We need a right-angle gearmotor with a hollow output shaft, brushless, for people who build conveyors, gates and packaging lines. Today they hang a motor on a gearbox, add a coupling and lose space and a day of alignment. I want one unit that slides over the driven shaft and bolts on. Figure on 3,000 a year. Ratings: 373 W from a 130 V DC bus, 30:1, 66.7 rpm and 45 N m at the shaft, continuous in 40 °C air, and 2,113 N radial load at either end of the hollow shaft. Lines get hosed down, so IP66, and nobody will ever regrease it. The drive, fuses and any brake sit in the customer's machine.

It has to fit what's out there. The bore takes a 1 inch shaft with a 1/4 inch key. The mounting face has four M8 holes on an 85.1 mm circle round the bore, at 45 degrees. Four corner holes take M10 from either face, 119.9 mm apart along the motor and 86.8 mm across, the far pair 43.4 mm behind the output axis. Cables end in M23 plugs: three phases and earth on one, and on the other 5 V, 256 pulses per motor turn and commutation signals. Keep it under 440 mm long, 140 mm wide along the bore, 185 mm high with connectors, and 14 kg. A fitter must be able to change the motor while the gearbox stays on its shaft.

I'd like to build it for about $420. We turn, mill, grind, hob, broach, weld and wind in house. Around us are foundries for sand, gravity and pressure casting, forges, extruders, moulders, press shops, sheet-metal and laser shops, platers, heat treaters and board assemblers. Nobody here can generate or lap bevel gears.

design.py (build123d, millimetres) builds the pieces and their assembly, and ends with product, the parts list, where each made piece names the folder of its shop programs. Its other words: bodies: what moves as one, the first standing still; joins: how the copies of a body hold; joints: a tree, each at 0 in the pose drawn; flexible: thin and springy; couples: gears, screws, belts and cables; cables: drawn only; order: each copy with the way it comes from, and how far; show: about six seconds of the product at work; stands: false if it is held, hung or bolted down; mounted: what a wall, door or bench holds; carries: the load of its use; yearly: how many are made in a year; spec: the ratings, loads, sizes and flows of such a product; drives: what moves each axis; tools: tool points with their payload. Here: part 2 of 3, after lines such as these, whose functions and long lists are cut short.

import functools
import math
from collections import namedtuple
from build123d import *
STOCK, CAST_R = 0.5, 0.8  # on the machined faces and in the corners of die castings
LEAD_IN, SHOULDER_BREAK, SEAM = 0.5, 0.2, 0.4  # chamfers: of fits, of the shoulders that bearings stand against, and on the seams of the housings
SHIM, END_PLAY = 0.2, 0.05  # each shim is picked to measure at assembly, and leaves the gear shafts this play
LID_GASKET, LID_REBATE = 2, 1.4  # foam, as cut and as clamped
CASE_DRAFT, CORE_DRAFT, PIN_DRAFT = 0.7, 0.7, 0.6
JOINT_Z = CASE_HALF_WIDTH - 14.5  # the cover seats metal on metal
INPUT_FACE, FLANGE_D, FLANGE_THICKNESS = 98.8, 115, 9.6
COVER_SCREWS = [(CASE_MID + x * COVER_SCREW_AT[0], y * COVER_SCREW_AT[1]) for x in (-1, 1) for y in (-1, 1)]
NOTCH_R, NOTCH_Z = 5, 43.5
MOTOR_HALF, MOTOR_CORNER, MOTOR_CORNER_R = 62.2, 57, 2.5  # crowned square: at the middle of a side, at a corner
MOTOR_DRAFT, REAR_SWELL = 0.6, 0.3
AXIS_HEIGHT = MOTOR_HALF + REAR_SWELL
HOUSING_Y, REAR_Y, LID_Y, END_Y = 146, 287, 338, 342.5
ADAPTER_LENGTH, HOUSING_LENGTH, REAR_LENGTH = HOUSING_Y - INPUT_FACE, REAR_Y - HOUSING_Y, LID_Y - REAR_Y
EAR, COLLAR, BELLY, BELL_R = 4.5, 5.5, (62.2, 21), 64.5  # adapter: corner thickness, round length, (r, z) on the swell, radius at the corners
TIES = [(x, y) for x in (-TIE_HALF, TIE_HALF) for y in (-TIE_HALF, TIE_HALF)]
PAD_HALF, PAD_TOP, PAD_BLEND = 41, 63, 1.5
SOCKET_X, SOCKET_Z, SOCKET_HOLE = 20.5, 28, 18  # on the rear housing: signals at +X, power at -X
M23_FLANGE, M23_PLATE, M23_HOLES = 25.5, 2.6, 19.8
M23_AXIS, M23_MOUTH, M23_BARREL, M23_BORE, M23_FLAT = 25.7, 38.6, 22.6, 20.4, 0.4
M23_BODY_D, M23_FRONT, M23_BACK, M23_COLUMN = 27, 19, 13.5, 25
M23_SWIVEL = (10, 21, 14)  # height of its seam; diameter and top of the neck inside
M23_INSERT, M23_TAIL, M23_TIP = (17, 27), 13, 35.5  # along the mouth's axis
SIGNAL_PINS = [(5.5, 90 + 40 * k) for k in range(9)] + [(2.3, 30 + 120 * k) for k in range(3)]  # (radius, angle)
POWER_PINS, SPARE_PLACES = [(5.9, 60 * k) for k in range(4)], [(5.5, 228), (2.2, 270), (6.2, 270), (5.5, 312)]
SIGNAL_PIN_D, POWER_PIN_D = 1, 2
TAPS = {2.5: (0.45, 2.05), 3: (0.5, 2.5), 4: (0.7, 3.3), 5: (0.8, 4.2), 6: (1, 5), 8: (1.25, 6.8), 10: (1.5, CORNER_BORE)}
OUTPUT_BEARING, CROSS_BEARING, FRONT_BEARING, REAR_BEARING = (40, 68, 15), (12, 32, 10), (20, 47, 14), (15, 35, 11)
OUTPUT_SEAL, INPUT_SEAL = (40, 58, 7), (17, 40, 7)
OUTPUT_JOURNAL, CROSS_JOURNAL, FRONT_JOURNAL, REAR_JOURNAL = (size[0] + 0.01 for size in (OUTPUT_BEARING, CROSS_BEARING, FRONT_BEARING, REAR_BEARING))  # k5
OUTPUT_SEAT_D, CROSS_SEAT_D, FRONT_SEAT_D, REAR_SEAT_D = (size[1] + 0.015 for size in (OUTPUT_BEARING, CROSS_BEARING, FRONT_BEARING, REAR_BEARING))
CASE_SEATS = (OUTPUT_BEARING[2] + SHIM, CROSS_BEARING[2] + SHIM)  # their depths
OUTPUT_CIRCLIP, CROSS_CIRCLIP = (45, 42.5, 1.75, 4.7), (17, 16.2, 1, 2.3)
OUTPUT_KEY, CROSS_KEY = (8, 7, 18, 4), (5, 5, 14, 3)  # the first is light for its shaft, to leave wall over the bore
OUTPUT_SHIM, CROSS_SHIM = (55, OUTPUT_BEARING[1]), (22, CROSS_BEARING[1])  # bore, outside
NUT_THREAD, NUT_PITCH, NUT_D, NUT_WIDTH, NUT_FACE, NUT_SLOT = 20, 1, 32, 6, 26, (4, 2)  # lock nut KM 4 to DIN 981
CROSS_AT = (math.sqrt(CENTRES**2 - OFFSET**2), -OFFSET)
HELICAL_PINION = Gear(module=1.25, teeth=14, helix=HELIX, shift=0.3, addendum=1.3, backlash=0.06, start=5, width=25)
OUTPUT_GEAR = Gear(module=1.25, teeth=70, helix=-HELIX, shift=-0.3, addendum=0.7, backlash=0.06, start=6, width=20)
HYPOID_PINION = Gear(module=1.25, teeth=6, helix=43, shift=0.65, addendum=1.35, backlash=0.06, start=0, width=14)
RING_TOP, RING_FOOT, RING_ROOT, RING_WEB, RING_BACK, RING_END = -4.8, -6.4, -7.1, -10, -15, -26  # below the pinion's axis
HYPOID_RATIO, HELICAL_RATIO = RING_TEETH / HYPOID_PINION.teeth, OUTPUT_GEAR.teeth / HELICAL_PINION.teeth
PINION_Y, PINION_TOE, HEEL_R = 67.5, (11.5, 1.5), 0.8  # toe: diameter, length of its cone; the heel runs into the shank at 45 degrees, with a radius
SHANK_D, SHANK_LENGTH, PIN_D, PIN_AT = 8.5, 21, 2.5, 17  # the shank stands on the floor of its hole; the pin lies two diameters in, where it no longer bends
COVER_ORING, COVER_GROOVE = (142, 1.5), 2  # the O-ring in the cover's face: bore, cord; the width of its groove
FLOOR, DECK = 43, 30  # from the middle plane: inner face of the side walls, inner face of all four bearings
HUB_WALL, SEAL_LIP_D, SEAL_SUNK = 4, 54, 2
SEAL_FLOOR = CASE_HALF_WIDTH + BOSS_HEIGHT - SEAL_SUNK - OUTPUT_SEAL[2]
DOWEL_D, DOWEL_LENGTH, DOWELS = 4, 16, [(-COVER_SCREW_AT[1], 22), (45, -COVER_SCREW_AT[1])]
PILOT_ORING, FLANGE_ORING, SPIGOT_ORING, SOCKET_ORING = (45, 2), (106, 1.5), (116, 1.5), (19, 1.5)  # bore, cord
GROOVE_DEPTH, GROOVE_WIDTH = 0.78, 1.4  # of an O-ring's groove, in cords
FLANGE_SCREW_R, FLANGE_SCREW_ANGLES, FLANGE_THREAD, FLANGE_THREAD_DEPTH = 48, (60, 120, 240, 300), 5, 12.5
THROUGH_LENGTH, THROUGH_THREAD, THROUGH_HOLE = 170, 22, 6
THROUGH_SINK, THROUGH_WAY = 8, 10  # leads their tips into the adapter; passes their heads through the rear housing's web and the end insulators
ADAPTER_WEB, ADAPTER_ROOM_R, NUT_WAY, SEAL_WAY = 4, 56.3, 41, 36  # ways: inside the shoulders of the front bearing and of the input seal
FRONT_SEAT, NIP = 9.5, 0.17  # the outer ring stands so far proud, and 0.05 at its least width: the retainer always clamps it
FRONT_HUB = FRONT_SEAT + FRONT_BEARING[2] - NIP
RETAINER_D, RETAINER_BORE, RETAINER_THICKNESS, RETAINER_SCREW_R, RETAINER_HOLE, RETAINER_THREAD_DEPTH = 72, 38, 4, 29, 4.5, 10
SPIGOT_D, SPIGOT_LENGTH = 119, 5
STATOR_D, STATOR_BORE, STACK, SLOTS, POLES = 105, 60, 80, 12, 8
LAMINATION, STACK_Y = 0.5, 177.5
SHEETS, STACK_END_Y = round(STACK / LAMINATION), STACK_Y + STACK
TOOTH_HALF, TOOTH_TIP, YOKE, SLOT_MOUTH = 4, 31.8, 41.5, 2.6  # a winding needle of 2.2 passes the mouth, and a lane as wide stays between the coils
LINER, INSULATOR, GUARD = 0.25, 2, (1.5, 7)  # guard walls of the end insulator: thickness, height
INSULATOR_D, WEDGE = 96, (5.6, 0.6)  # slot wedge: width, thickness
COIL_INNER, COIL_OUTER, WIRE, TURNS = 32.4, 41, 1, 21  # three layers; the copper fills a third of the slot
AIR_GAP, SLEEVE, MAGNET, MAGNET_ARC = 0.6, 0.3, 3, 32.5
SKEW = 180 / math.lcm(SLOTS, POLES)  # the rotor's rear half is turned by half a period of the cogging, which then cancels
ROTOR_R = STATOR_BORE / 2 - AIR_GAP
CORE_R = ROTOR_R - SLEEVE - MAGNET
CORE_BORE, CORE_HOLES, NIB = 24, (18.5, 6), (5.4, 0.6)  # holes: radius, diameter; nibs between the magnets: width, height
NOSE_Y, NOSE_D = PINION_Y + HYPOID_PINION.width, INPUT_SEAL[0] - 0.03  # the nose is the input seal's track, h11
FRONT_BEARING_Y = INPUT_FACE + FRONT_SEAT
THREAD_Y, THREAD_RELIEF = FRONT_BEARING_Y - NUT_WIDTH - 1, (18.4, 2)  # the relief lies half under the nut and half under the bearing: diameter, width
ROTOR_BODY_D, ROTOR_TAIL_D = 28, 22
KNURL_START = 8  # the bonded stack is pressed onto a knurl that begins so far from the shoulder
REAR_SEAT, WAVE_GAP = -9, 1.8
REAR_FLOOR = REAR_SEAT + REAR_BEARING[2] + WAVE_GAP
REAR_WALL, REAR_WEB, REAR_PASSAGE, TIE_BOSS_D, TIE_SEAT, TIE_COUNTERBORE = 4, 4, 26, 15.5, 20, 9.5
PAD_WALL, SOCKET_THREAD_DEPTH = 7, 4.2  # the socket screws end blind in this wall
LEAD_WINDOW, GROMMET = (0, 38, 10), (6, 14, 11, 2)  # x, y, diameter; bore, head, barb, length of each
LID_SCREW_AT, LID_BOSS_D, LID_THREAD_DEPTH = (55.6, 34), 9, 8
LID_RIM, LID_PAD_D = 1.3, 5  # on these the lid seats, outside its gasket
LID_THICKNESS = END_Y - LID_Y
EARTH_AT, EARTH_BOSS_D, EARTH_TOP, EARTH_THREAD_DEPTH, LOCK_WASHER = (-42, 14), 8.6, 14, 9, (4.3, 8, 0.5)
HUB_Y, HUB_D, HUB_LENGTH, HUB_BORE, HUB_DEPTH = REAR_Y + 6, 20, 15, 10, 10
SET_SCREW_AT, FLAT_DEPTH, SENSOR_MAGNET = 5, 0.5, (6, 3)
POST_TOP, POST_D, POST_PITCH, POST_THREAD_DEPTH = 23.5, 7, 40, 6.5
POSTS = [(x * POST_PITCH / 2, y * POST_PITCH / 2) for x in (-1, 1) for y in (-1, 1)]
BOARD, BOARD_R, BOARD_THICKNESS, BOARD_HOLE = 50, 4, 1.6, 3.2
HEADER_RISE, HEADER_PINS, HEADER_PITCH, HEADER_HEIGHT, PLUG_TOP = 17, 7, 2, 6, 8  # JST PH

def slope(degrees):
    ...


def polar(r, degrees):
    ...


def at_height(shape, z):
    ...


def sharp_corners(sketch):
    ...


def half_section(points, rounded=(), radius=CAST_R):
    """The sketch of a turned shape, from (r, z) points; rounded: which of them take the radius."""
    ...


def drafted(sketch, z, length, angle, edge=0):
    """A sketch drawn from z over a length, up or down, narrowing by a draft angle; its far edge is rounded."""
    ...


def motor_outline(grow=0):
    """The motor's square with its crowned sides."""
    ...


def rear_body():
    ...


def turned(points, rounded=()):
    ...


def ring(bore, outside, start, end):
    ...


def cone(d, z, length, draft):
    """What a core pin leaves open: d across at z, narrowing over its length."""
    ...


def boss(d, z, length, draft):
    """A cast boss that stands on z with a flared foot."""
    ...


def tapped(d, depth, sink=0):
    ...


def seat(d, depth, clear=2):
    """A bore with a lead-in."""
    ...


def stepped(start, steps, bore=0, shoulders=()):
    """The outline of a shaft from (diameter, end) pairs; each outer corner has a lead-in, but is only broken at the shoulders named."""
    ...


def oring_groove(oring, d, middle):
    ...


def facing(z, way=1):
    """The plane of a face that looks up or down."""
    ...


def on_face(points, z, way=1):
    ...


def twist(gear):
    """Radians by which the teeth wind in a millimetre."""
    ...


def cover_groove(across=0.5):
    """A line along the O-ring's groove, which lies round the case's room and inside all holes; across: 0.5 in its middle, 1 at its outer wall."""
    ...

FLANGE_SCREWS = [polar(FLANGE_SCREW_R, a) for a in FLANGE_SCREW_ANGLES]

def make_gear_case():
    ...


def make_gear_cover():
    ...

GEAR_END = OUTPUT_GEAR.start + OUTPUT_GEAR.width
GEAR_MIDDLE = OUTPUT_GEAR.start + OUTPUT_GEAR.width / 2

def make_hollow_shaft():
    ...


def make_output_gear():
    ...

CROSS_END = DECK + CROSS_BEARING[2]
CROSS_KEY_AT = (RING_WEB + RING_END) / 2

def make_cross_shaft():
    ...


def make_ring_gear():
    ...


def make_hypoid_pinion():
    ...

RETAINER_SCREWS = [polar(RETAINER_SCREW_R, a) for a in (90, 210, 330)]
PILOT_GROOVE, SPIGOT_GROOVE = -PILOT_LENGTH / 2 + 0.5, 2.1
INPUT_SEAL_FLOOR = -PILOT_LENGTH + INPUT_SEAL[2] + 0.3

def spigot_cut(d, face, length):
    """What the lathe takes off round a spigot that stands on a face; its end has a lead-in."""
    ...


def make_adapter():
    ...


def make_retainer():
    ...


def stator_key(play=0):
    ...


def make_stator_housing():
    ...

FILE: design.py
def slot_points(inset=0):
    """One stator slot about +X, from the bore round to the bore; inset: for what lines it."""
    half = 180 / SLOTS
    beside_tooth = lambda u, v: Vector(u, v).rotate(Axis.Z, -half)
    mouth = SLOT_MOUTH / 2
    lower = [Vector(STATOR_BORE / 2 - 1, -mouth), Vector(TOOTH_TIP + inset, -mouth), beside_tooth(TOOTH_TIP + inset, TOOTH_HALF + inset),
             beside_tooth(YOKE - inset, TOOTH_HALF + inset)]
    return [(p.X, p.Y) for p in lower] + [((YOKE - inset) / math.cos(math.radians(half)), 0)] + [(p.X, -p.Y) for p in reversed(lower)]


@functools.cache
def slotted_ring(outside, bore, screw_way):
    with BuildSketch() as slot:
        Polygon(*slot_points(), align=None)
    with BuildSketch() as sheet:
        Circle(outside / 2)
        Circle(bore / 2, mode=Mode.SUBTRACT)
        with PolarLocations(0, SLOTS, 180 / SLOTS):
            add(slot.sketch, mode=Mode.SUBTRACT)
        with Locations(*FLANGE_SCREWS):
            Circle(screw_way / 2, mode=Mode.SUBTRACT)
    return sheet.sketch


def stator_outline():
    with BuildSketch() as sheet:
        add([slotted_ring(STATOR_D, STATOR_BORE, THROUGH_HOLE), stator_key()])
    return sheet.sketch


def make_stator_lamination():
    with BuildPart() as lamination:
        extrude(stator_outline(), LAMINATION)
    return lamination.part


def rotor_outline():
    with BuildSketch() as sheet:
        Circle(CORE_R)
        with PolarLocations(CORE_R, POLES, 180 / POLES):
            Rectangle(2 * NIB[1], NIB[0])
        Circle(CORE_BORE / 2, mode=Mode.SUBTRACT)
        with PolarLocations(CORE_HOLES[0], POLES):
            Circle(CORE_HOLES[1] / 2, mode=Mode.SUBTRACT)
    return sheet.sketch


def make_rotor_lamination():
    with BuildPart() as lamination:
        extrude(rotor_outline(), LAMINATION)
    return lamination.part


@functools.cache
def make_end_insulator():
    wall, height = GUARD
    with BuildSketch() as guards:  # they keep the end turns off rotor, housing and through screws
        with PolarLocations(TOOTH_TIP - wall / 2 + 0.1, SLOTS):
            Rectangle(wall - 0.2, 2 * TOOTH_HALF - 0.4)
        with PolarLocations(YOKE + wall / 2, SLOTS):
            Rectangle(wall - 0.2, 4 * TOOTH_HALF)
    with BuildPart() as insulator:
        extrude(slotted_ring(INSULATOR_D, STATOR_BORE + 0.4, THROUGH_WAY), INSULATOR)
        add(drafted(guards.sketch, INSULATOR, height, 1))
    return insulator.part


SHAFT_END_Y = HUB_Y + HUB_DEPTH - 1
REAR_BEARING_Y = REAR_Y + REAR_SEAT
ROTOR_STEPS = [(d, y - NOSE_Y) for d, y in [
    (NOSE_D, THREAD_Y), (NUT_THREAD, FRONT_BEARING_Y), (FRONT_JOURNAL, FRONT_BEARING_Y + FRONT_BEARING[2]), (ROTOR_BODY_D, STACK_Y),
    (CORE_BORE + 0.05, STACK_END_Y + 1), (ROTOR_TAIL_D, REAR_BEARING_Y), (REAR_JOURNAL, HUB_Y), (HUB_BORE - 0.02, SHAFT_END_Y)]]
FLAT_START = HUB_Y + 1.5 - NOSE_Y
THREAD_END, JOURNAL_START = (FRONT_BEARING_Y - NOSE_Y + way * THREAD_RELIEF[1] / 2 for way in (-1, 1))


def make_motor_shaft():
    with BuildPart() as shaft:
        revolve(half_section(stepped(0, ROTOR_STEPS)), Axis.Z)
        add(ring(THREAD_RELIEF[0], ROTOR_BODY_D, THREAD_END, JOURNAL_START), mode=Mode.SUBTRACT)
        with Locations(facing(0, -1)):
            add(seat(SHANK_D, SHANK_LENGTH), mode=Mode.SUBTRACT)
        with Locations(Plane.YZ.shift_origin((0, 0, PIN_AT))):
            Hole(PIN_D / 2)
        with Locations((HUB_BORE / 2 - FLAT_DEPTH, 0, FLAT_START)):
            Box(2, HUB_BORE, HUB_DEPTH, align=(Align.MIN, Align.CENTER, Align.MIN), mode=Mode.SUBTRACT)
    return shaft.part


POCKET_D = SENSOR_MAGNET[0] + 0.05


def make_encoder_hub():
    with BuildPart() as hub:
        revolve(half_section(stepped(0, [(HUB_D, HUB_LENGTH)])), Axis.Z)
        with Locations(facing(0, -1)):
            add(seat(HUB_BORE, HUB_DEPTH), mode=Mode.SUBTRACT)
        with Locations(facing(HUB_LENGTH)):
            add(seat(POCKET_D, SENSOR_MAGNET[1]), mode=Mode.SUBTRACT)
        with Locations(Plane.YZ.shift_origin((0, 0, SET_SCREW_AT)).offset(HUB_D / 2)):
            Hole(4 / 2, HUB_D / 2)
    return hub.part


LID_SCREWS = [(x * LID_SCREW_AT[0], y * LID_SCREW_AT[1]) for x in (-1, 1) for y in (-1, 1)]
PAD_PLANE = Plane((0, PAD_TOP, SOCKET_Z), x_dir=(1, 0, 0), z_dir=(0, 1, 0))
SOCKET_SCREWS = [(x + u * M23_HOLES / 2, v * M23_HOLES / 2) for x in (-SOCKET_X, SOCKET_X) for u in (-1, 1) for v in (-1, 1)]


def rear_room_outline(grow=0):
    """The inside of the rear housing at its rim; grow: of walls and bosses."""
    with BuildSketch() as room:
        add(motor_outline(REAR_SWELL - REAR_WALL - grow))
        with Locations((0, PAD_TOP)):
            Rectangle(2 * MOTOR_HALF, 2 * (PAD_WALL + grow), mode=Mode.SUBTRACT)
        for points, d in ((TIES, TIE_BOSS_D), (LID_SCREWS, LID_BOSS_D)):
            with Locations(*points):
                Circle(d / 2 + grow, mode=Mode.SUBTRACT)
        fillet(sharp_corners(room), 2 - grow)
    return room.sketch


@functools.cache
def rear_casting():
    top, bearing, mouth = REAR_LENGTH + STOCK, REAR_BEARING[1] / 2 - STOCK, REAR_SEAT - STOCK
    hub, spigot, hub_top = REAR_BEARING[1] + 2 * HUB_WALL + 1, -SPIGOT_LENGTH - STOCK, REAR_FLOOR + REAR_WEB
    with BuildPart() as casting:
        add(rear_body())
        add(drafted(rear_room_outline(), top, REAR_WEB - top, CORE_DRAFT, 1.5), mode=Mode.SUBTRACT)
        revolve(half_section([(ADAPTER_ROOM_R - 0.3, -STOCK), (SPIGOT_D / 2 + STOCK + 0.15, -STOCK), (SPIGOT_D / 2 + STOCK, spigot), (ADAPTER_ROOM_R, spigot)]), Axis.Z)
        add([boss(hub, -STOCK, REAR_SEAT, 2), boss(hub, REAR_WEB, hub_top - REAR_WEB, 5)])
        revolve(half_section([(0, mouth), (bearing + 0.1, mouth), (bearing - 0.3, REAR_FLOOR - STOCK), (REAR_PASSAGE / 2, REAR_FLOOR - STOCK),
                              (REAR_PASSAGE / 2 + 0.3, hub_top), (0, hub_top)], (2,)), Axis.Z, mode=Mode.SUBTRACT)
        with Locations(*POSTS):
            add(boss(POST_D + 0.8, REAR_WEB, POST_TOP - REAR_WEB, 1.2))
        with Locations(EARTH_AT):
            add(boss(EARTH_BOSS_D, REAR_WEB, EARTH_TOP - REAR_WEB, 2))
        with Locations(LEAD_WINDOW[:2]):
            add(cone(LEAD_WINDOW[2], REAR_WEB, -REAR_WEB - STOCK, 3), mode=Mode.SUBTRACT)
        with Locations(*FLANGE_SCREWS):
            add(cone(THROUGH_WAY + STOCK, REAR_WEB, -REAR_WEB - STOCK, 3), mode=Mode.SUBTRACT)
        with Locations(*TIES):
            add([cone(TIE_COUNTERBORE - 0.5, top, TIE_SEAT - REAR_LENGTH, 1.2), cone(5, -STOCK, TIE_SEAT + 2 * STOCK, 1.2)], mode=Mode.SUBTRACT)
    return casting.part


@functools.cache
def make_rear_housing():
    with BuildPart() as housing:
        add(rear_casting())
        add([spigot_cut(SPIGOT_D, 0, -SPIGOT_LENGTH) - ring(0, SPIGOT_D / 2, -20, 0), oring_groove(SPIGOT_ORING, SPIGOT_D, -SPIGOT_GROOVE)], mode=Mode.SUBTRACT)
        with Locations(facing(REAR_SEAT, -1)):
            add([ring(0, SPIGOT_D / 2, 0, 1), seat(REAR_SEAT_D, REAR_FLOOR - REAR_SEAT)], mode=Mode.SUBTRACT)
        split(bisect_by=Plane.XY.offset(REAR_LENGTH), keep=Keep.BOTTOM)
        split(bisect_by=PAD_PLANE, keep=Keep.BOTTOM)
        with Locations(*on_face(TIES, REAR_LENGTH)):
            CounterBoreHole(5.5 / 2, TIE_COUNTERBORE / 2, REAR_LENGTH - TIE_SEAT)
        for points, z, d, depth in ((LID_SCREWS, REAR_LENGTH, 3, LID_THREAD_DEPTH), (POSTS, POST_TOP, 3, POST_THREAD_DEPTH),
                                    ([EARTH_AT], EARTH_TOP, 4, EARTH_THREAD_DEPTH)):
            with Locations(*on_face(points, z)):
                add(tapped(d, depth), mode=Mode.SUBTRACT)
        with Locations(PAD_PLANE):
            with Locations((-SOCKET_X, 0), (SOCKET_X, 0)):
                Hole(SOCKET_HOLE / 2, PAD_WALL + 2)
            with Locations(*SOCKET_SCREWS):
                add(tapped(2.5, SOCKET_THREAD_DEPTH), mode=Mode.SUBTRACT)
    return housing.part


def lid_rebate_outline(inset=0):
    """Inside the lid's rim and the pads of its screws."""
    with BuildSketch() as rebate:
        add(motor_outline(REAR_SWELL - LID_RIM - inset))
        for x, y in LID_SCREWS:
            with Locations((x + math.copysign(LID_PAD_D, x), y)):
                SlotCenterToCenter(2 * LID_PAD_D, LID_PAD_D + 2 * inset, mode=Mode.SUBTRACT)
        fillet(sharp_corners(rebate), 1)
    return rebate.sketch


def lid_gasket_outline():
    """It passes inside the lid's screws, and covers the counterbores of the housing's."""
    with BuildSketch() as gasket:
        add(lid_rebate_outline(0.2))
        add(rear_room_outline(1.3), mode=Mode.SUBTRACT)
    return gasket.sketch


def make_lid_gasket():
    with BuildPart() as gasket:
        extrude(lid_gasket_outline(), LID_GASKET)
    return gasket.part


@functools.cache
def make_rear_lid():
    with BuildPart() as lid:
        add(drafted(motor_outline(REAR_SWELL), 0, LID_THICKNESS, 3, 1))
        add(drafted(lid_rebate_outline(), 0, LID_REBATE, 5), mode=Mode.SUBTRACT)
        with Locations(*LID_SCREWS):
            add(turned([(0, 0), (1.65, 0), (1.75, LID_THICKNESS - 1.75), (3.5, LID_THICKNESS), (0, LID_THICKNESS)]), mode=Mode.SUBTRACT)
    return lid.part


HEADER_XS = [(k - (HEADER_PINS - 1) / 2) * HEADER_PITCH for k in range(HEADER_PINS)]


def make_encoder_board():
    with BuildPart() as board:
        with BuildSketch():
            RectangleRounded(BOARD, BOARD, BOARD_R)
            with Locations(*POSTS):
                Circle(BOARD_HOLE / 2, mode=Mode.SUBTRACT)
        extrude(amount=BOARD_THICKNESS)
    return board.part


# ---------------------------------------------------------------- bought parts

CAP_HEADS = {4: (7, 4, 3), 5: (8.5, 5, 4)}  # ISO 4762: head diameter, height, key
PAN_HEADS = {2.5: (5, 2.1), 3: (5.6, 2.4), 4: (8, 3.1)}  # ISO 7045: head diameter, height


def shank(d, length):
    return [(0, -length), (0.38 * d, -length), (d / 2, 0.12 * d - length)]


def hex_socket(across, top, depth):
    with BuildPart() as socket:
        with BuildSketch(Plane.XY.offset(top)):
            RegularPolygon(across / 2, 6, major_radius=False)
        extrude(amount=-depth)
    return socket.part


def cap_screw(d, length):
    head, height, key = CAP_HEADS[d]
    with BuildPart() as screw:
        revolve(half_section([*shank(d, length), (d / 2, 0), (head / 2, 0), (head / 2, 0.9 * height), (head / 2 - 0.1 * height, height), (0, height)]), Axis.Z)
        add(hex_socket(key, height, 0.55 * height), mode=Mode.SUBTRACT)
    return screw.part


def pan_screw(d, length):
    head, height = PAN_HEADS[d]
    with BuildPart() as screw:
        revolve(half_section([*shank(d, length), (d / 2, 0), (head / 2, 0), (head / 2, height), (0, height)]), Axis.Z)
        fillet(at_height(screw, height), 0.55 * height)
        with Locations(facing(height)):
            for angle in (0, 90):
                Box(head / 2, d / 5, height, rotation=(0, 0, angle), mode=Mode.SUBTRACT)
    return screw.part


def countersunk_screw(d, length):
    with BuildPart() as screw:
        revolve(half_section([*shank(d, length), (d / 2, -0.62 * d), (1.12 * d, 0), (0, 0)]), Axis.Z)
        add(hex_socket(2 * d / 3, 0, 0.44 * d), mode=Mode.SUBTRACT)
    return screw.part


def set_screw(d, length):
    with BuildPart() as screw:
        revolve(half_section([*shank(d, length), (d / 2, 0), (0, 0)]), Axis.Z)
        add(hex_socket(d / 2, 0, d / 2), mode=Mode.SUBTRACT)
    return screw.part


def pin(d, length, edge):
    return turned([(0, 0), (d / 2 - edge, 0), (d / 2, edge), (d / 2, length - edge), (d / 2 - edge, length), (0, length)])


def bearing_rings(size):
    """Inner ring with its raceway, and outer ring with the row of balls; balls, cage and seals are one ring"""
    bore, outside, width = size
    land = bore + 0.32 * (outside - bore)
    ball, pitch = 0.27 * (outside - bore), bore / 2 + 0.25 * (outside - bore)
    with BuildPart() as inner:
        add(ring(bore, land, 0, width))
        chamfer([e for e in inner.edges().filter_by(GeomType.CIRCLE) if e.radius < bore / 2 + 0.01], LEAD_IN)
        with Locations((0, 0, width / 2)):
            Torus(pitch, ball / 2 + 0.01, mode=Mode.SUBTRACT)
    with BuildPart() as outer:
        add(ring(land + 0.6, outside, 0, width))
        chamfer([e for e in outer.edges().filter_by(GeomType.CIRCLE) if e.radius > outside / 2 - 0.01], 0.3)
        with Locations((0, 0, width / 2)):
            Torus(pitch, ball / 2)
    return inner.part, outer.part


def lip_seal(size, ribs=0):
    """Double-lip seal, its air side on Z = 0 and its open side toward -Z."""
    r, outside, width = size[0] / 2, size[1] / 2 + 0.05, size[2]
    with BuildPart() as seal:
        revolve(half_section([(r - 0.1, 0), (r + 1.6, 0), (r + 2, -0.4), (outside - 2.4, -0.4), (outside - 2, 0), (outside, 0), (outside, 0.6 - width),
                              (outside - 0.4, -width), (outside - 1.6, -width), (outside - 1.6, -2),
                              (r + 2.2, -2), (r + 2.6, 1 - width), (r + 0.9, 1 - width), (r - 0.25, 2.2 - width), (r + 1, -2), (r + 0.9, -1)]), Axis.Z)
        for angle in (60, 120, 240, 300)[:ribs]:
            with Locations(Location((*polar((r + outside) / 2, angle), -0.4), angle)):
                with Locations((0, -1), (0, 1)):
                    Box(3.5, 0.8, 0.7)
    return seal.part


def oring(size):
    with BuildPart() as part:
        Torus((size[0] + size[1]) / 2, size[1] / 2)
    return part.part


def make_cover_gasket():
    """An O-ring, as it lies in the cover's groove."""
    way = cover_groove().wire()
    with BuildPart() as gasket:
        with BuildSketch(Plane(way @ 0, z_dir=way % 0)):
            Circle(COVER_ORING[1] / 2)
        sweep(path=way)
    return gasket.part


def make_lock_nut():
    """Its narrow face, which bears on the inner ring, lies on top."""
    r, outside = NUT_THREAD / 2, NUT_D / 2
    with BuildPart() as nut:
        revolve(half_section([(r, 0), (outside, 0), (outside, NUT_WIDTH - (outside - NUT_FACE / 2) * slope(30)), (NUT_FACE / 2, NUT_WIDTH), (r, NUT_WIDTH)]), Axis.Z)
        with PolarLocations(outside, 4):
            Box(2 * NUT_SLOT[1], NUT_SLOT[0], 2 * NUT_WIDTH, mode=Mode.SUBTRACT)
    return nut.part


def circlip(size):
    _, groove, thickness, width = size
    with BuildPart() as clip:
        with BuildSketch():
            with Locations((0.2 * width, 0)):
                Circle(groove / 2 + 0.8 * width)
            lugs = [(-groove / 2 - 0.7 * width, y * width) for y in (-1, 1)]
            with Locations(*lugs):
                Circle(0.7 * width)
            with Locations(*lugs):
                Circle(0.3 * width, mode=Mode.SUBTRACT)
            Circle(groove / 2, mode=Mode.SUBTRACT)
            Rectangle(groove, 0.7 * width, align=(Align.MAX, Align.CENTER), mode=Mode.SUBTRACT)
        extrude(amount=thickness)
    return clip.part


def lock_washer(bore, outside, thickness):
    with BuildPart() as washer:
        with BuildSketch():
            Circle(outside / 2)
            Circle(bore / 2, mode=Mode.SUBTRACT)
            with PolarLocations(outside / 2, 11):
                Rectangle(2, 0.3, mode=Mode.SUBTRACT)
        extrude(amount=thickness)
    return washer.part


def make_grommet():
    """In the rear housing's web, its barb toward the stator."""
    (bore, head, barb), lip, waist = (d / 2 for d in GROMMET[:3]), GROMMET[3], LEAD_WINDOW[2] / 2
    with BuildPart() as grommet:
        revolve(half_section([(bore, -STOCK - lip), (waist - 1, -STOCK - lip), (barb, -STOCK - 0.5), (barb, -STOCK), (waist, -STOCK), (waist, REAR_WEB),
                              (head, REAR_WEB), (head, REAR_WEB + lip), (bore, REAR_WEB + lip)]), Axis.Z)
        fillet(at_height(grommet, REAR_WEB + lip), lip / 2)
    return grommet.part


def shim_ring(bore, outside):
    return ring(bore, outside - 0.2, 0, SHIM)  # DIN 988, outside d12


def wave_spring(bore, outside, thickness, height):
    """Three waves."""
    wave = lambda r: Edge.make_spline([Vector(*polar(r, a), (height - thickness) * (1 + math.cos(math.radians(3 * a))) / 2) for a in range(0, 360, 10)], periodic=True)
    return Solid.extrude(Face.make_surface_from_curves(wave(bore / 2), wave(outside / 2)), (0, 0, thickness))


def make_magnet():
    with BuildPart() as magnet:
        with BuildSketch(Plane.XZ.rotated((0, 0, -MAGNET_ARC / 2))):
            with Locations((CORE_R, 0)):
                Rectangle(MAGNET, STACK / 2, align=Align.MIN)
        revolve(axis=Axis.Z, revolution_arc=MAGNET_ARC)
    return magnet.part


def make_slot_liner():
    with BuildPart() as liner:
        with BuildSketch(Plane.XY.offset(-INSULATOR)):
            Polygon(*slot_points()[1:-1], *reversed(slot_points(LINER)[1:-1]), align=None)
        extrude(amount=STACK + 2 * INSULATOR)
    return liner.part


def make_slot_wedge():
    """A T: its bar shuts the slot's mouth, and its stem parts the two phases."""
    width, thickness = WEDGE
    with BuildPart() as wedge:
        with BuildSketch(Plane.XY.offset(-INSULATOR)):
            with Locations((TOOTH_TIP + LINER, 0)):
                Rectangle(thickness, width, align=(Align.MIN, Align.CENTER))
                Rectangle(YOKE + 1 - TOOTH_TIP - LINER, thickness, align=(Align.MIN, Align.CENTER))
        extrude(amount=STACK + 2 * INSULATOR)
    return wedge.part


def coil_build(r):
    """How thick the coil lies on its tooth at a radius."""
    return r * slope(180 / SLOTS) - SLOT_MOUTH / 2 / math.cos(math.pi / SLOTS) - TOOTH_HALF - LINER


def make_coil():
    """Round the tooth on +X, about the middle of the stack."""
    width, length = 2 * (TOOTH_HALF + LINER), STACK + 2 * INSULATOR
    with BuildPart() as coil:
        for r in (COIL_INNER, COIL_OUTER):
            with BuildSketch(Plane.YZ.offset(r)):
                RectangleRounded(width + 2 * coil_build(r), length + 2 * coil_build(r), coil_build(r) + 1)
        loft()
        Box(2 * YOKE, width, length, mode=Mode.SUBTRACT)
    return coil.part


M23_MOUTH_PLANE = Plane.YZ.shift_origin((0, 0, M23_AXIS))


def make_socket_flange():
    """The foot of an angled M23 receptacle, on Z = 0, with the neck on which its elbow swivels."""
    column, (swivel, neck, end), (bore, cord) = M23_COLUMN / 2, M23_SWIVEL, SOCKET_ORING
    with BuildPart() as flange:
        with BuildSketch():
            RectangleRounded(M23_FLANGE, M23_FLANGE, 2)
        extrude(amount=M23_PLATE)
        revolve(half_section([(0, 0), (column, 0), (column, 6), (column - 0.3, 6.3), (column - 0.3, swivel), (neck / 2, swivel), (neck / 2, end), (0, end)]), Axis.Z)
        with BuildSketch(Plane.XY.offset(M23_PLATE)):  # room for the screw heads
            with GridLocations(M23_HOLES, M23_HOLES, 2, 2):
                Circle(2.7)
        extrude(amount=swivel, mode=Mode.SUBTRACT)
        add([ring(0, SOCKET_HOLE, 0, end), ring(bore, bore + 2 * GROOVE_WIDTH * cord, 0, GROOVE_DEPTH * cord)], mode=Mode.SUBTRACT)
        with GridLocations(M23_HOLES, M23_HOLES, 2, 2):
            Hole(2.7 / 2, M23_PLATE)
    return flange.part


def make_socket_elbow():
    """Its mouth looks toward +X."""
    body, column, barrel, (swivel, neck, end) = M23_BODY_D / 2, M23_COLUMN / 2, M23_BARREL / 2, M23_SWIVEL
    with BuildPart() as elbow:
        with BuildSketch(M23_MOUTH_PLANE.offset(-M23_BACK)):
            RegularPolygon(body - 0.4, 8, major_radius=False, rotation=22.5)
            Circle(body + 0.2, mode=Mode.INTERSECT)
        extrude(amount=M23_BACK + M23_FRONT)
        chamfer(elbow.faces().sort_by(Axis.X)[-1].edges(), 0.6)
        with BuildSketch(M23_MOUTH_PLANE.offset(M23_FRONT - 1.5)):  # grip flutes
            with Locations(*[(side * x, y) for side in (-1, 1) for x, y in (polar(body + 0.4, a) for a in (12, 0, -12, -36, -50))]):
                Circle(1.2)
        extrude(amount=-M23_FRONT - M23_BACK, mode=Mode.SUBTRACT)
        with BuildSketch(Plane.XZ):  # lug of the rear cap
            with Locations((-M23_BACK, M23_AXIS + body)):
                Polygon((0, -4), (9, -4), (9, -0.6), (6, 2.2), (1.5, 2.2), (0, 0.8), align=None)
        extrude(amount=5.8, both=True)
        with Locations((-M23_BACK, 0, M23_AXIS + body + 2.2)):
            Box(20, 3, 1.2, mode=Mode.SUBTRACT)
        split(bisect_by=Plane((0, 0, M23_AXIS - 5), z_dir=(1, 0, 1)))
    with BuildPart() as shell:
        revolve(half_section([(0, swivel), (column - 0.3, swivel), (column + 0.2, swivel + 0.4), (column + 0.2, M23_AXIS + 3), (column - 3, M23_AXIS + 8.5),
                              (0, M23_AXIS + 8.5)]), Axis.Z)
        with Locations((-M23_BACK, 0, M23_AXIS)):  # rear cap
            Box(8, 17, 17, align=(Align.MIN, Align.CENTER, Align.CENTER))
        add(elbow.part)
        with Locations(M23_MOUTH_PLANE):
            add(turned([(0, 0), (barrel - 0.7, 0), (barrel - 0.7, M23_FRONT + 2.2), (barrel, M23_FRONT + 2.2), (barrel, M23_MOUTH - 5),
                        (barrel - 0.2, M23_MOUTH - 4.8), (barrel - 0.2, M23_MOUTH - 0.4), (barrel - 0.6, M23_MOUTH), (0, M23_MOUTH)]))
            add([ring(0, M23_BORE, M23_INSERT[0], M23_MOUTH), ring(0, SOCKET_HOLE - 1, 0, M23_MOUTH)], mode=Mode.SUBTRACT)
        with BuildSketch(M23_MOUTH_PLANE.offset(M23_MOUTH)):  # flats for a plug's quick lock
            with PolarLocations(barrel + 1 - M23_FLAT, 3, 30):
                Rectangle(2, barrel)
        extrude(amount=M23_FRONT - M23_MOUTH, mode=Mode.SUBTRACT)
        add([ring(0, SOCKET_HOLE, 0, M23_AXIS + 6.5), ring(0, neck, 0, end)], mode=Mode.SUBTRACT)
    return shell.part


def socket_insert(places, d, collar, spare=()):
    with BuildPart() as insert:
        add([ring(0, M23_BORE, *M23_INSERT), ring(M23_BORE - 2 * collar, M23_BORE, M23_INSERT[1], M23_MOUTH)])
        for group, size in ((places, d), (spare, 1.6)):
            for place in group:
                with Locations(polar(*place)):
                    Hole(size / 2)
    return insert.part


def contact(d):
    with BuildPart() as part:
        revolve(half_section([(0, M23_TAIL), (d / 2 + 0.4, M23_TAIL), (d / 2 + 0.4, M23_INSERT[0]), (d / 2, M23_INSERT[0]), (d / 2, M23_TIP), (0, M23_TIP)]), Axis.Z)
        fillet(at_height(part, M23_TIP), 0.45 * d)
    return part.part


HEADER_LENGTH = (HEADER_PINS - 1) * HEADER_PITCH + 3.9


def make_header():
    with BuildPart() as header:
        Box(HEADER_LENGTH, 4.5, HEADER_HEIGHT, align=(Align.CENTER, Align.CENTER, Align.MIN))
        with Locations((0, 0, HEADER_HEIGHT)):
            Box(HEADER_LENGTH - 1, 3.5, 9, mode=Mode.SUBTRACT)
            Box(4, 4.5, 9, align=(Align.CENTER, Align.MIN, Align.CENTER), mode=Mode.SUBTRACT)
    return header.part


def make_plug():
    with BuildPart() as plug:
        with Locations((0, 0, HEADER_HEIGHT - 4.5)):
            Box(HEADER_LENGTH - 1, 3.5, 4.5, align=(Align.CENTER, Align.CENTER, Align.MIN))
            Box(3.9, 2.25, 4.5, align=(Align.CENTER, Align.MIN, Align.MIN))  # key
        with Locations((0, 0, HEADER_HEIGHT)):
            Box(HEADER_LENGTH, 4.5, PLUG_TOP - HEADER_HEIGHT, align=(Align.CENTER, Align.CENTER, Align.MIN))
    return plug.part


TERMINAL = (0.8, 14, 1.9)  # thickness, reach, height of the barrel's axis


def make_earth_terminal():
    thickness, reach, axis = TERMINAL
    with BuildPart() as terminal:
        with BuildSketch():
            Circle(4)
            Rectangle(3, reach - 4, align=(Align.CENTER, Align.MIN))
            Circle(4.3 / 2, mode=Mode.SUBTRACT)
        extrude(amount=thickness)
        with BuildSketch(Plane.XZ.offset(-reach)):
            with Locations((0, axis)):
                Circle(axis - 0.1)
        extrude(amount=6)
    return terminal.part


# ---------------------------------------------------------------- places

GEARHEAD = Location(Plane((0, 0, AXIS_HEIGHT), x_dir=(0, 1, 0), z_dir=(1, 0, 0)))
MOTOR = Location(Plane((0, 0, AXIS_HEIGHT), x_dir=(-1, 0, 0), z_dir=(0, 1, 0)))
OVER = Rot(0, 180, 0)

OUTPUT_TURN = -90
CENTRE_LINE = math.degrees(math.atan2(CROSS_AT[1], CROSS_AT[0]))
MESH_LEAD = math.degrees(twist(HELICAL_PINION) * (OUTPUT_GEAR.start - HELICAL_PINION.start))
CROSS_TURN = CENTRE_LINE + 180 + 180 / HELICAL_PINION.teeth - HELICAL_RATIO * (OUTPUT_TURN + 180 - CENTRE_LINE) - MESH_LEAD
ROTOR_TURN = HYPOID_RATIO * CROSS_TURN % (360 / HYPOID_PINION.teeth)


def gearhead(z, at=(0, 0), turn=0):
    return GEARHEAD * Location((*at, z), turn)


def motor(y, at=(0, 0), turn=0):
    return MOTOR * Location((*at, y), turn)


def rotor(y, turn=0):
    return motor(y, turn=ROTOR_TURN + turn)


def coil_angle(k):
    """The first three coils lie under the grommet."""
    return 90 + 360 * (k - 1) / SLOTS


def keyed(place, key, d):
    return place * Location(Plane.YZ.offset(d / 2 - key[3])) * Rot(0, 0, 90)


def parallel_key(size):
    with BuildPart() as key:
        with BuildSketch():
            SlotOverall(size[2], size[0])
        extrude(amount=size[1])
    return key.part


SIGNAL_SOCKET, POWER_SOCKET = (Location((x, REAR_Y + SOCKET_Z, AXIS_HEIGHT + PAD_TOP), -90) for x in (-SOCKET_X, SOCKET_X))
SIGNAL_MOUTH, POWER_MOUTH = (socket * Location(M23_MOUTH_PLANE) for socket in (SIGNAL_SOCKET, POWER_SOCKET))
BOARD_BACK_Y = REAR_Y + POST_TOP + BOARD_THICKNESS
HEADER_PLACE = motor(BOARD_BACK_Y, (0, HEADER_RISE))
SIDES = (GEARHEAD * OVER, GEARHEAD)

if __name__ == "__main__":
    output_inner, output_outer = bearing_rings(OUTPUT_BEARING)
    cross_inner, cross_outer = bearing_rings(CROSS_BEARING)
    front_inner, front_outer = bearing_rings(FRONT_BEARING)
    rear_inner, rear_outer = bearing_rings(REAR_BEARING)
    output_seal, cross_shim, dowel = lip_seal(OUTPUT_SEAL, 4), shim_ring(*CROSS_SHIM), pin(DOWEL_D, DOWEL_LENGTH, 0.5)
    through_screw, m5x16, m5x30, m4x16, m4x12 = cap_screw(FLANGE_THREAD, THROUGH_LENGTH), cap_screw(5, 16), cap_screw(5, 30), cap_screw(4, 16), cap_screw(4, 12)
    board_screw, socket_screw, lid_screw = pan_screw(3, 6), pan_screw(2.5, 6), countersunk_screw(3, 10)
    stator_lamination, rotor_lamination, magnet = make_stator_lamination(), make_rotor_lamination(), make_magnet()
    liner, wedge, coil, insulator = make_slot_liner(), make_slot_wedge(), make_coil(), make_end_insulator()

    socket_flange, elbow, signal_pin, power_pin = make_socket_flange(), make_socket_elbow(), contact(SIGNAL_PIN_D), contact(POWER_PIN_D)
    spigot_oring, socket_oring, mouth_ring = oring(SPIGOT_ORING), oring(SOCKET_ORING), ring(M23_BARREL - 1.4, M23_BARREL + 0.8, M23_FRONT, M23_FRONT + 2.2)
    assembly = Compound(children=[
        GEARHEAD * make_gear_case(),  # Gear case-1
        GEARHEAD * make_gear_cover(),  # Gear cover-1
        gearhead(JOINT_Z + GROOVE_DEPTH * COVER_ORING[1] / 2) * make_cover_gasket(),  # Cover gasket-1
        *[gearhead(JOINT_Z - DOWEL_LENGTH / 2, p) * dowel for p in DOWELS],  # Dowel
        *[gearhead(NOTCH_Z, p) * m4x16 for p in COVER_SCREWS],  # Cover screw
        *[side * Pos(0, 0, DECK) * output_outer for side in SIDES],  # Output bearing outer
        *[side * Pos(0, 0, DECK) * output_inner for side in SIDES],  # Output bearing inner
        gearhead(-DECK - CASE_SEATS[0]) * shim_ring(*OUTPUT_SHIM),  # Output shim-1
        *[side * Pos(0, 0, SEAL_FLOOR + OUTPUT_SEAL[2]) * output_seal for side in SIDES],  # Output seal
        gearhead(0, turn=OUTPUT_TURN) * make_hollow_shaft(),  # Hollow shaft-1
        keyed(gearhead(GEAR_MIDDLE, turn=OUTPUT_TURN + 180), OUTPUT_KEY, OUTPUT_CIRCLIP[0]) * parallel_key(OUTPUT_KEY),  # Output key-1
        gearhead(0, turn=OUTPUT_TURN + 180) * make_output_gear(),  # Output gear-1
        gearhead(GEAR_END) * circlip(OUTPUT_CIRCLIP),  # Output circlip-1
        *[gearhead(z, CROSS_AT) * cross_shim for z in (-CROSS_END - SHIM, CROSS_END + END_PLAY)],  # Cross shim
        *[gearhead(z, CROSS_AT) * cross_outer for z in (-CROSS_END, DECK)],  # Cross bearing outer
        *[gearhead(z, CROSS_AT) * cross_inner for z in (-CROSS_END, DECK)],  # Cross bearing inner
        gearhead(0, CROSS_AT, CROSS_TURN) * make_cross_shaft(),  # Cross shaft-1
        keyed(gearhead(CROSS_KEY_AT, CROSS_AT, CROSS_TURN), CROSS_KEY, CROSS_CIRCLIP[0]) * parallel_key(CROSS_KEY),  # Cross key-1
        gearhead(0, CROSS_AT, CROSS_TURN) * make_ring_gear(),  # Ring gear-1
        gearhead(RING_END - CROSS_CIRCLIP[2], CROSS_AT, CROSS_TURN) * circlip(CROSS_CIRCLIP),  # Cross circlip-1
        motor(INPUT_FACE) * make_adapter(),  # Adapter-1
        *[motor(STACK_END_Y, p) * through_screw for p in FLANGE_SCREWS],  # Adapter screw
        motor(INPUT_FACE - GROOVE_DEPTH * FLANGE_ORING[1] / 2) * oring(FLANGE_ORING),  # Flange seal-1
        motor(INPUT_FACE + PILOT_GROOVE) * oring(PILOT_ORING),  # Pilot seal-1
        motor(INPUT_FACE + INPUT_SEAL_FLOOR) * lip_seal(INPUT_SEAL),  # Input seal-1
        motor(FRONT_BEARING_Y) * front_outer,  # Front bearing outer-1
        motor(FRONT_BEARING_Y) * front_inner,  # Front bearing inner-1
        motor(INPUT_FACE + FRONT_HUB + NIP) * make_retainer(),  # Bearing retainer-1
        *[motor(INPUT_FACE + FRONT_HUB + NIP + RETAINER_THICKNESS, p) * m4x12 for p in RETAINER_SCREWS],  # Retainer screw
        rotor(NOSE_Y) * make_motor_shaft(),  # Motor shaft-1
        rotor(FRONT_BEARING_Y - NUT_WIDTH) * make_lock_nut(),  # Rotor nut-1
        rotor(PINION_Y) * make_hypoid_pinion(),  # Hypoid pinion-1
        rotor(NOSE_Y + PIN_AT) * Location(Plane.YZ.offset(-8)) * turned(stepped(0, [(PIN_D, 16)], PIN_D / 2.5)),  # Pinion pin-1
        *[rotor(STACK_Y + k * LAMINATION, SKEW * (k >= SHEETS / 2)) * rotor_lamination for k in range(SHEETS)],  # Rotor lamination
        *[rotor(STACK_Y + half * STACK / 2, 360 * k / POLES + half * SKEW) * magnet for half in (0, 1) for k in range(POLES)],  # Magnet
        rotor(STACK_Y) * ring(2 * (ROTOR_R - SLEEVE), 2 * ROTOR_R, 0, STACK),  # Rotor sleeve-1
        motor(HOUSING_Y) * make_stator_housing(),  # Stator housing-1
        *[motor(y) * spigot_oring for y in (HOUSING_Y + SPIGOT_GROOVE, REAR_Y - SPIGOT_GROOVE)],  # Spigot seal
        *[motor(HOUSING_Y - EAR, p) * OVER * m5x16 for p in TIES],  # Corner screw
        *[motor(STACK_Y + k * LAMINATION) * stator_lamination for k in range(SHEETS)],  # Stator lamination
        *[place * insulator for place in (motor(STACK_Y) * OVER, motor(STACK_END_Y))],  # End insulator
        *[motor(STACK_Y, turn=360 * (k + 0.5) / SLOTS) * liner for k in range(SLOTS)],  # Slot liner
        *[motor(STACK_Y + STACK / 2, turn=coil_angle(k)) * coil for k in range(SLOTS)],  # Coil
        *[motor(STACK_Y, turn=360 * (k + 0.5) / SLOTS) * wedge for k in range(SLOTS)],  # Slot wedge
        motor(REAR_BEARING_Y) * rear_outer,  # Rear bearing outer-1
        motor(REAR_BEARING_Y) * rear_inner,  # Rear bearing inner-1
        motor(REAR_BEARING_Y + REAR_BEARING[2] - 0.15) * wave_spring(28, 34.4, 0.4, WAVE_GAP + 0.3),  # Wave spring-1
        rotor(HUB_Y) * make_encoder_hub(),  # Encoder hub-1
        rotor(HUB_Y + SET_SCREW_AT) * Location(Plane.YZ.offset(HUB_BORE / 2 - FLAT_DEPTH + 5)) * set_screw(4, 5),  # Hub screw-1
        rotor(HUB_Y + HUB_LENGTH - SENSOR_MAGNET[1]) * pin(*SENSOR_MAGNET, 0.2),  # Encoder magnet-1
        motor(REAR_Y) * make_rear_housing(),  # Rear housing-1
        motor(REAR_Y, LEAD_WINDOW[:2]) * make_grommet(),  # Grommet-1
        *[motor(REAR_Y + TIE_SEAT, p) * m5x30 for p in TIES],  # Rear screw
        motor(BOARD_BACK_Y) * OVER * make_encoder_board(),  # Encoder board-1
        *[motor(BOARD_BACK_Y, p) * board_screw for p in POSTS],  # Board screw
        HEADER_PLACE * make_header(),  # Encoder header-1
        HEADER_PLACE * make_plug(),  # Encoder plug-1
        motor(REAR_Y + EARTH_TOP, EARTH_AT) * make_earth_terminal(),  # Earth terminal-1
        motor(REAR_Y + EARTH_TOP + TERMINAL[0], EARTH_AT) * lock_washer(*LOCK_WASHER),  # Earth washer-1
        motor(REAR_Y + EARTH_TOP + TERMINAL[0] + LOCK_WASHER[2], EARTH_AT) * pan_screw(4, 8),  # Earth screw-1
        SIGNAL_SOCKET * socket_flange,  # Signal flange-1
        SIGNAL_SOCKET * elbow,  # Signal socket-1
        SIGNAL_MOUTH * socket_insert(SIGNAL_PINS, SIGNAL_PIN_D, 0.5),  # Signal insert-1
        *[SIGNAL_MOUTH * Pos(*polar(*p)) * signal_pin for p in SIGNAL_PINS],  # Signal pin
        SIGNAL_MOUTH * mouth_ring,  # Signal socket ring-1
        POWER_SOCKET * socket_flange,  # Power flange-1
        POWER_SOCKET * elbow,  # Power socket-1
        POWER_MOUTH * socket_insert(POWER_PINS, POWER_PIN_D, 0.7, SPARE_PLACES),  # Power insert-1
        *[POWER_MOUTH * Pos(*polar(*p)) * power_pin for p in POWER_PINS],  # Power pin
        POWER_MOUTH * mouth_ring,  # Power socket ring-1
        *[socket * Pos(0, 0, GROOVE_DEPTH * SOCKET_ORING[1] / 2) * socket_oring for socket in (SIGNAL_SOCKET, POWER_SOCKET)],  # Socket seal
        *[motor(REAR_Y) * Location(PAD_PLANE) * Pos(*p, M23_PLATE) * socket_screw for p in SOCKET_SCREWS],  # Socket screw
        motor(LID_Y - (LID_GASKET - LID_REBATE) / 2) * make_lid_gasket(),  # Lid gasket-1
        motor(LID_Y) * make_rear_lid(),  # Rear lid-1
        *[motor(END_Y, p) * lid_screw for p in LID_SCREWS],  # Lid screw
    ])


# ---------------------------------------------------------------- wiring

COIL_START, COIL_FINISH = COIL_INNER + 3, COIL_OUTER - 2  # the radii at which a coil's two ends leave it


def way_point(place, point, direction):
    at = (place * Pos(*point)).position
    return ["frame", list(at), list((place * Pos(*(Vector(point) + Vector(direction)))).position - at)]


def down_the_elbow(socket, place):
    """From the back of a pin, round the elbow and down through the connector pad."""
    across, up = polar(*place)
    bend = M23_TAIL - 3 + up
    return [way_point(socket, (M23_TAIL, across, M23_AXIS + up), (-1, 0, 0)), way_point(socket, (3 - up, across, M23_AXIS + up - bend), (0, 0, -1)),
            way_point(socket, (3 - up, across, -PAD_WALL - 1), (0, 0, -1))]


def coil_end(k, r):
    return (*polar(r, coil_angle(k)), STACK_END_Y + INSULATOR + coil_build(r))


def phase_lead(k):
    """Through the grommet to the start of the phase's first coil."""
    x, y, _ = Vector(LEAD_WINDOW[:2]) + Vector(polar(1.5, 120 * k - 30))
    return [*down_the_elbow(POWER_SOCKET, POWER_PINS[3 - k]), way_point(MOTOR, (x, y, REAR_Y + 8), (0, 0, -1)),
            way_point(MOTOR, (x, y, REAR_Y - 6), (0, 0, -1)), way_point(MOTOR, coil_end(k, COIL_START), (0, 0, -1))]


def jumper(first, last, end, r, rise):
    """From the finish of one coil, over the end turns, to that end of another."""
    over = [coil_angle(first + (last - first) * t) for t in ((0.25, 0.5, 0.75) if last - first > 1 else (0.5,))]
    arc = [way_point(MOTOR, (*polar(r, a), STACK_END_Y + rise), (*polar(1, a + 90), 0)) for a in over]
    return [way_point(MOTOR, coil_end(first, COIL_FINISH), (0, 0, 1)), *arc, way_point(MOTOR, coil_end(last, end), (0, 0, -1))]


def signal_lead(k):
    plug_top = BOARD_BACK_Y + PLUG_TOP
    return [*down_the_elbow(SIGNAL_SOCKET, SIGNAL_PINS[k + 1]), way_point(MOTOR, (HEADER_XS[k] + 5, HEADER_RISE + 11, plug_top + 9), (-0.3, -1, 0)),
            way_point(MOTOR, (HEADER_XS[k], HEADER_RISE, plug_top), (0, 0, -1))]


EARTH_LEAD = [*down_the_elbow(POWER_SOCKET, POWER_PINS[0]), way_point(motor(REAR_Y + EARTH_TOP, EARTH_AT), (0, TERMINAL[1], TERMINAL[2]), (0, -1, 0))]


# ---------------------------------------------------------------- the product


def copies(name, count):
    return [f"{name}-{k + 1}" for k in range(count)]


def made(name, material, finish, **more):
    return {name: {"folder": name.lower().replace(" ", "_"), "material": material, "finish": finish, **more}}


def bought(names, what, **more):
    return {name: {"bought": what, **more} for name in ([names] if isinstance(names, str) else names)}


def put(names, way=None, travel=40, **more):
    return {"put": [names] if isinstance(names, str) else names, **({"from": way, "travel": travel} if way else {}), **more}


def one_by_one(names, way, travel):
    return [put(name, way, travel) for name in names]


def bearing(name, k=1):
    return [f"{name} bearing outer-{k}", f"{name} bearing inner-{k}"]


def heading(place):
    return list((place * Pos(1, 0, 0)).position - place.position)


SATIN, GLOSS = "#1d1d1e paint", "#0b0b0c paint"
CASTING, GEAR_STEEL = "aluminium A380", "case-hardening steel 16MnCr5"
SHEET_STEEL = "electrical steel M400-50A"  # non-oriented, to EN 10106
BLACK = "blackened steel"  # black zinc-nickel, which stands washing down
SIGNAL_UNIT, POWER_UNIT = "M23 swivelling angled receptacle, 12 pins, 160 V 7 A, IP67", "M23 swivelling angled receptacle, 8 places with 3 + PE fitted, 630 V 30 A, IP67"
SIGNAL_COLOURS = ("red", "black", "yellow", "blue", "brown", "orange", "white")  # 5 V, ground, A, B, U, V, W
ROTOR_SHEETS, STATOR_SHEETS = copies("Rotor lamination", SHEETS), copies("Stator lamination", SHEETS)
MAGNETS, LINERS, COILS, WEDGES = copies("Magnet", 2 * POLES), copies("Slot liner", SLOTS), copies("Coil", SLOTS), copies("Slot wedge", SLOTS)
COVER_SIDE, MOUNTING_SIDE, REAR, FRONT, ABOVE = [1, 0, 0], [-1, 0, 0], [0, 1, 0], [0, -1, 0], [0, 0, 1]
OUTPUT_AT, CROSS_AXIS_AT = [0, 0, AXIS_HEIGHT], [0, CROSS_AT[0], AXIS_HEIGHT + CROSS_AT[1]]
MOTOR_RPM, MOTOR_TORQUE, EFFICIENCY, RADIAL_LOAD = 2000, 1.78, 0.84, 2113
RATIO = HYPOID_RATIO * HELICAL_RATIO
RATED = round(MOTOR_TORQUE * RATIO * EFFICIENCY)

product = {
    "name": "Right-angle hollow-shaft brushless gearmotor",
    "yearly": 3000,
    "pieces": {
        **made("Gear case", CASTING, SATIN),
        **made("Gear cover", CASTING, SATIN),
        **made("Hollow shaft", "stainless steel 420", "stainless steel"),
        **made("Output gear", GEAR_STEEL, "steel"),
        **made("Cross shaft", GEAR_STEEL, "steel"),
        **made("Ring gear", GEAR_STEEL, "steel"),
        **made("Hypoid pinion", GEAR_STEEL, "steel"),
        **made("Adapter", CASTING, GLOSS),
        **made("Bearing retainer", "structural steel S355", "zinc steel"),
        **made("Motor shaft", "alloy steel 42CrMo4", "steel"),  # from quenched and tempered bar
        **made("Rotor lamination", SHEET_STEEL, "steel"),
        **made("Stator lamination", SHEET_STEEL, "steel"),
        **made("End insulator", "PA6-GF30 V0", "#e6dfc8 plastic"),
        **made("Stator housing", "aluminium 6063-T6", GLOSS),
        **made("Rear housing", CASTING, GLOSS),
        **made("Encoder hub", "brass C360", "brass"),
        **made("Encoder board", "FR4", "green plastic"),
        **made("Lid gasket", "foam", "black rubber"),  # closed-cell EPDM
        **made("Rear lid", CASTING, GLOSS),
        **bought("Output bearing outer", "deep groove ball bearing 6008, 40 x 68 x 15", material="bearing steel 100Cr6", finish="steel", grams=130),
        **bought("Output bearing inner", "deep groove ball bearing 6008, 40 x 68 x 15", material="bearing steel 100Cr6", finish="steel", grams=60),
        **bought(["Cross bearing outer", "Cross bearing inner"], "BEARING 6201"),
        **bought(["Front bearing outer", "Front bearing inner"], "BEARING 6204"),
        **bought(["Rear bearing outer", "Rear bearing inner"], "BEARING 6202"),
        **bought("Output seal", "double-lip shaft seal 40 x 58 x 7", material="rubber NBR", finish="black rubber", grams=18),
        **bought("Input seal", "double-lip shaft seal 17 x 40 x 7", material="rubber FKM", finish="#5a3424 rubber", grams=11),
        **bought("Cover gasket", f"O-ring {COVER_ORING[0]} x {COVER_ORING[1]}", material="rubber NBR", finish="black rubber"),
        **{name: {"bought": f"ORING {bore}x{cord}", "material": "rubber NBR"} for name, (bore, cord) in
           {"Flange seal": FLANGE_ORING, "Pilot seal": PILOT_ORING, "Spigot seal": SPIGOT_ORING, "Socket seal": SOCKET_ORING}.items()},
        **bought("Output key", "parallel key DIN 6885 A 8 x 7 x 18", material="steel C45", finish="steel"),
        **bought("Cross key", "parallel key DIN 6885 A 5 x 5 x 14", material="steel C45", finish="steel"),
        **{name: {"bought": f"circlip DIN 471 {size[0]} x {size[2]}", "material": "spring steel", "finish": "blackened steel", "flexible": True} for name, size in
           {"Output circlip": OUTPUT_CIRCLIP, "Cross circlip": CROSS_CIRCLIP}.items()},
        **bought("Rotor nut", "shaft lock nut DIN 981 KM 4, M20 x 1", material="steel C45", finish="steel",
                 threads=[{"male": False, "d": NUT_THREAD, "pitch": NUT_PITCH, "from": [0, 0, 0], "to": [0, 0, NUT_WIDTH]}]),
        **{name: {"bought": f"shim ring DIN 988 {bore} x {outside} x {SHIM}", "material": "spring steel", "finish": "steel"} for name, (bore, outside) in
           {"Output shim": OUTPUT_SHIM, "Cross shim": CROSS_SHIM}.items()},
        **bought("Wave spring", "wave spring washer 28 x 34.4 x 0.4 for a 6202, 3 high when free", material="spring steel", finish="blackened steel", flexible=True),
        **bought("Dowel", f"ISO2338 {DOWEL_D}x{DOWEL_LENGTH}"),
        **bought("Pinion pin", "coiled spring pin ISO 8750 2.5 x 16", material="spring steel", finish="blackened steel"),
        # Every screw and the nut go on with medium thread locker, but the earth screw, which has its lock washer
        **bought("Cover screw", "ISO4762 M4x16", finish=BLACK),
        **bought("Corner screw", "ISO4762 M5x16", finish=BLACK),
        **bought("Rear screw", "ISO4762 M5x30", finish=BLACK),
        **bought("Adapter screw", f"through-bolt M{FLANGE_THREAD} x {THROUGH_LENGTH}, socket head, class 8.8", material="bolt steel 23MnB4", finish="blackened steel",
                 threads=[{"male": True, "d": FLANGE_THREAD, "pitch": TAPS[FLANGE_THREAD][0],
                           "from": [0, 0, THROUGH_THREAD - THROUGH_LENGTH], "to": [0, 0, -THROUGH_LENGTH]}]),
        **bought("Retainer screw", "ISO4762 M4x12", finish="blackened steel"),
        **bought("Lid screw", "ISO10642 M3x10", finish=BLACK),
        **bought("Hub screw", "ISO4026 M4x5", finish="stainless steel"),
        **bought("Board screw", "ISO7045 M3x6"),
        **bought("Earth screw", "ISO7045 M4x8"),
        **bought("Socket screw", "ISO7045 M2.5x6", finish="stainless steel"),
        **bought("Earth washer", "serrated lock washer DIN 6798 A 4.3", material="spring steel", finish="zinc steel"),
        **bought("Grommet", "push-in grommet, bore 6, for a hole of 10 in a wall of 4.5", material="rubber EPDM", finish="black rubber"),
        **bought("Magnet", "neodymium arc magnet N35SH, R26.1 x 3 x 40, 32.5 degrees", finish="nickel", grams=14),
        **bought("Rotor sleeve", "glass-fibre banding sleeve 58.2 x 0.3 x 80", finish="#b9b27c plastic", grams=8),
        **bought("Slot liner", "aramid slot paper 0.25 mm, class F", finish="#eee6cc plastic", flexible=True, grams=1),
        **bought("Coil", f"enamelled copper winding wire {WIRE} mm, class F, {TURNS} turns: motor coil 130 V", material="copper", finish="copper", grams=29),
        **bought("Slot wedge", "glass-fibre slot wedge, T section 5.6 x 10.5 x 0.6, class F", finish="#b9b27c plastic", grams=1.4),
        **bought("Encoder magnet", "MAGNET 6x3"),  # the kind that is magnetised across its diameter
        **bought("Encoder header", "JST B7B-PH-K header, 7 pins, 2 A", finish="white plastic", grams=0.5),
        **bought("Encoder plug", "JST PHR-7 keyed plug, 7 pins, 2 A", finish="white plastic", grams=0.5),
        **bought("Earth terminal", "ring terminal M4 for 1.5 mm2", material="copper", finish="tin", grams=1),
        **bought("Signal flange", SIGNAL_UNIT, material="zinc", finish="nickel", grams=20),
        **bought("Signal socket", SIGNAL_UNIT, material="zinc", finish="nickel", grams=70),
        **bought("Signal insert", SIGNAL_UNIT, finish="black plastic", grams=4),
        **bought("Signal pin", SIGNAL_UNIT, material="brass C360", finish="gold"),
        **bought("Signal socket ring", SIGNAL_UNIT, material="rubber FKM", finish="black rubber"),
        **bought("Power flange", POWER_UNIT, material="zinc", finish="nickel", grams=20),
        **bought("Power socket", POWER_UNIT, material="zinc", finish="nickel", grams=70),
        **bought("Power insert", POWER_UNIT, finish="#4a1a14 plastic", grams=5),
        **bought("Power pin", POWER_UNIT, material="brass C360", finish="gold"),
        **bought("Power socket ring", POWER_UNIT, material="rubber FKM", finish="black rubber"),
    },
    "bodies": {
        "frame": ["Gear case-1"],
        "output": ["Hollow shaft-1", "Output key-1", "Output gear-1", "Output circlip-1", *copies("Output bearing inner", 2)],
        "cross shaft": ["Cross shaft-1", "Cross key-1", "Ring gear-1", "Cross circlip-1", *copies("Cross bearing inner", 2)],
        "rotor": ["Motor shaft-1", "Hypoid pinion-1", "Pinion pin-1", "Rotor nut-1", "Front bearing inner-1", "Rear bearing inner-1", *ROTOR_SHEETS,
                  *MAGNETS, "Rotor sleeve-1", "Encoder hub-1", "Hub screw-1", "Encoder magnet-1"],
    },
    "joins": [
        *[[part, "Gear case-1", "press"] for part in ("Output seal-1", "Dowel-1", "Dowel-2")],
        ["Output seal-2", "Gear cover-1", "press"], ["Input seal-1", "Adapter-1", "press"],
        *[[part, "Hollow shaft-1", "press"] for part in ("Output gear-1", *copies("Output bearing inner", 2))],
        *[[part, "Cross shaft-1", "press"] for part in ("Ring gear-1", *copies("Cross bearing inner", 2))],
        *[[part, "Motor shaft-1", "press"] for part in ("Hypoid pinion-1", "Pinion pin-1", "Front bearing inner-1", "Rear bearing inner-1")],
        *[[part, "Motor shaft-1", "press"] for part in ROTOR_SHEETS[round(KNURL_START / LAMINATION) : -1]],  # those that lie on the knurl
        ["Output circlip-1", "Hollow shaft-1", "snap"], ["Cross circlip-1", "Cross shaft-1", "snap"],
        ["Grommet-1", "Rear housing-1", "snap"],
        *[[part, ROTOR_SHEETS[SHEETS // 4 + k // POLES * SHEETS // 2], "glue"] for k, part in enumerate(MAGNETS)],  # each is bonded to its half of the stack
        *[["Rotor sleeve-1", part, "glue"] for part in MAGNETS],
        ["Encoder magnet-1", "Encoder hub-1", "glue"],
        *[[a, b, "glue"] for stack in (ROTOR_SHEETS, STATOR_SHEETS) for a, b in zip(stack, stack[1:])],
        *[[part, "Stator housing-1", "press"] for part in STATOR_SHEETS],  # shrunk in; the through screws also clamp the stack on its shoulder
        ["End insulator-1", STATOR_SHEETS[0], "glue"], ["End insulator-2", STATOR_SHEETS[-1], "glue"],
        *[[part, "End insulator-2", "glue"] for part in LINERS + COILS],  # the wound stator is varnished and baked as one
        *[[wedge, liner, "glue"] for wedge, liner in zip(WEDGES, LINERS)],
        ["Encoder header-1", "Encoder board-1", "solder"],
        ["Encoder plug-1", "Encoder header-1", "press"],  # a friction lock, which a hand pulls off
    ],
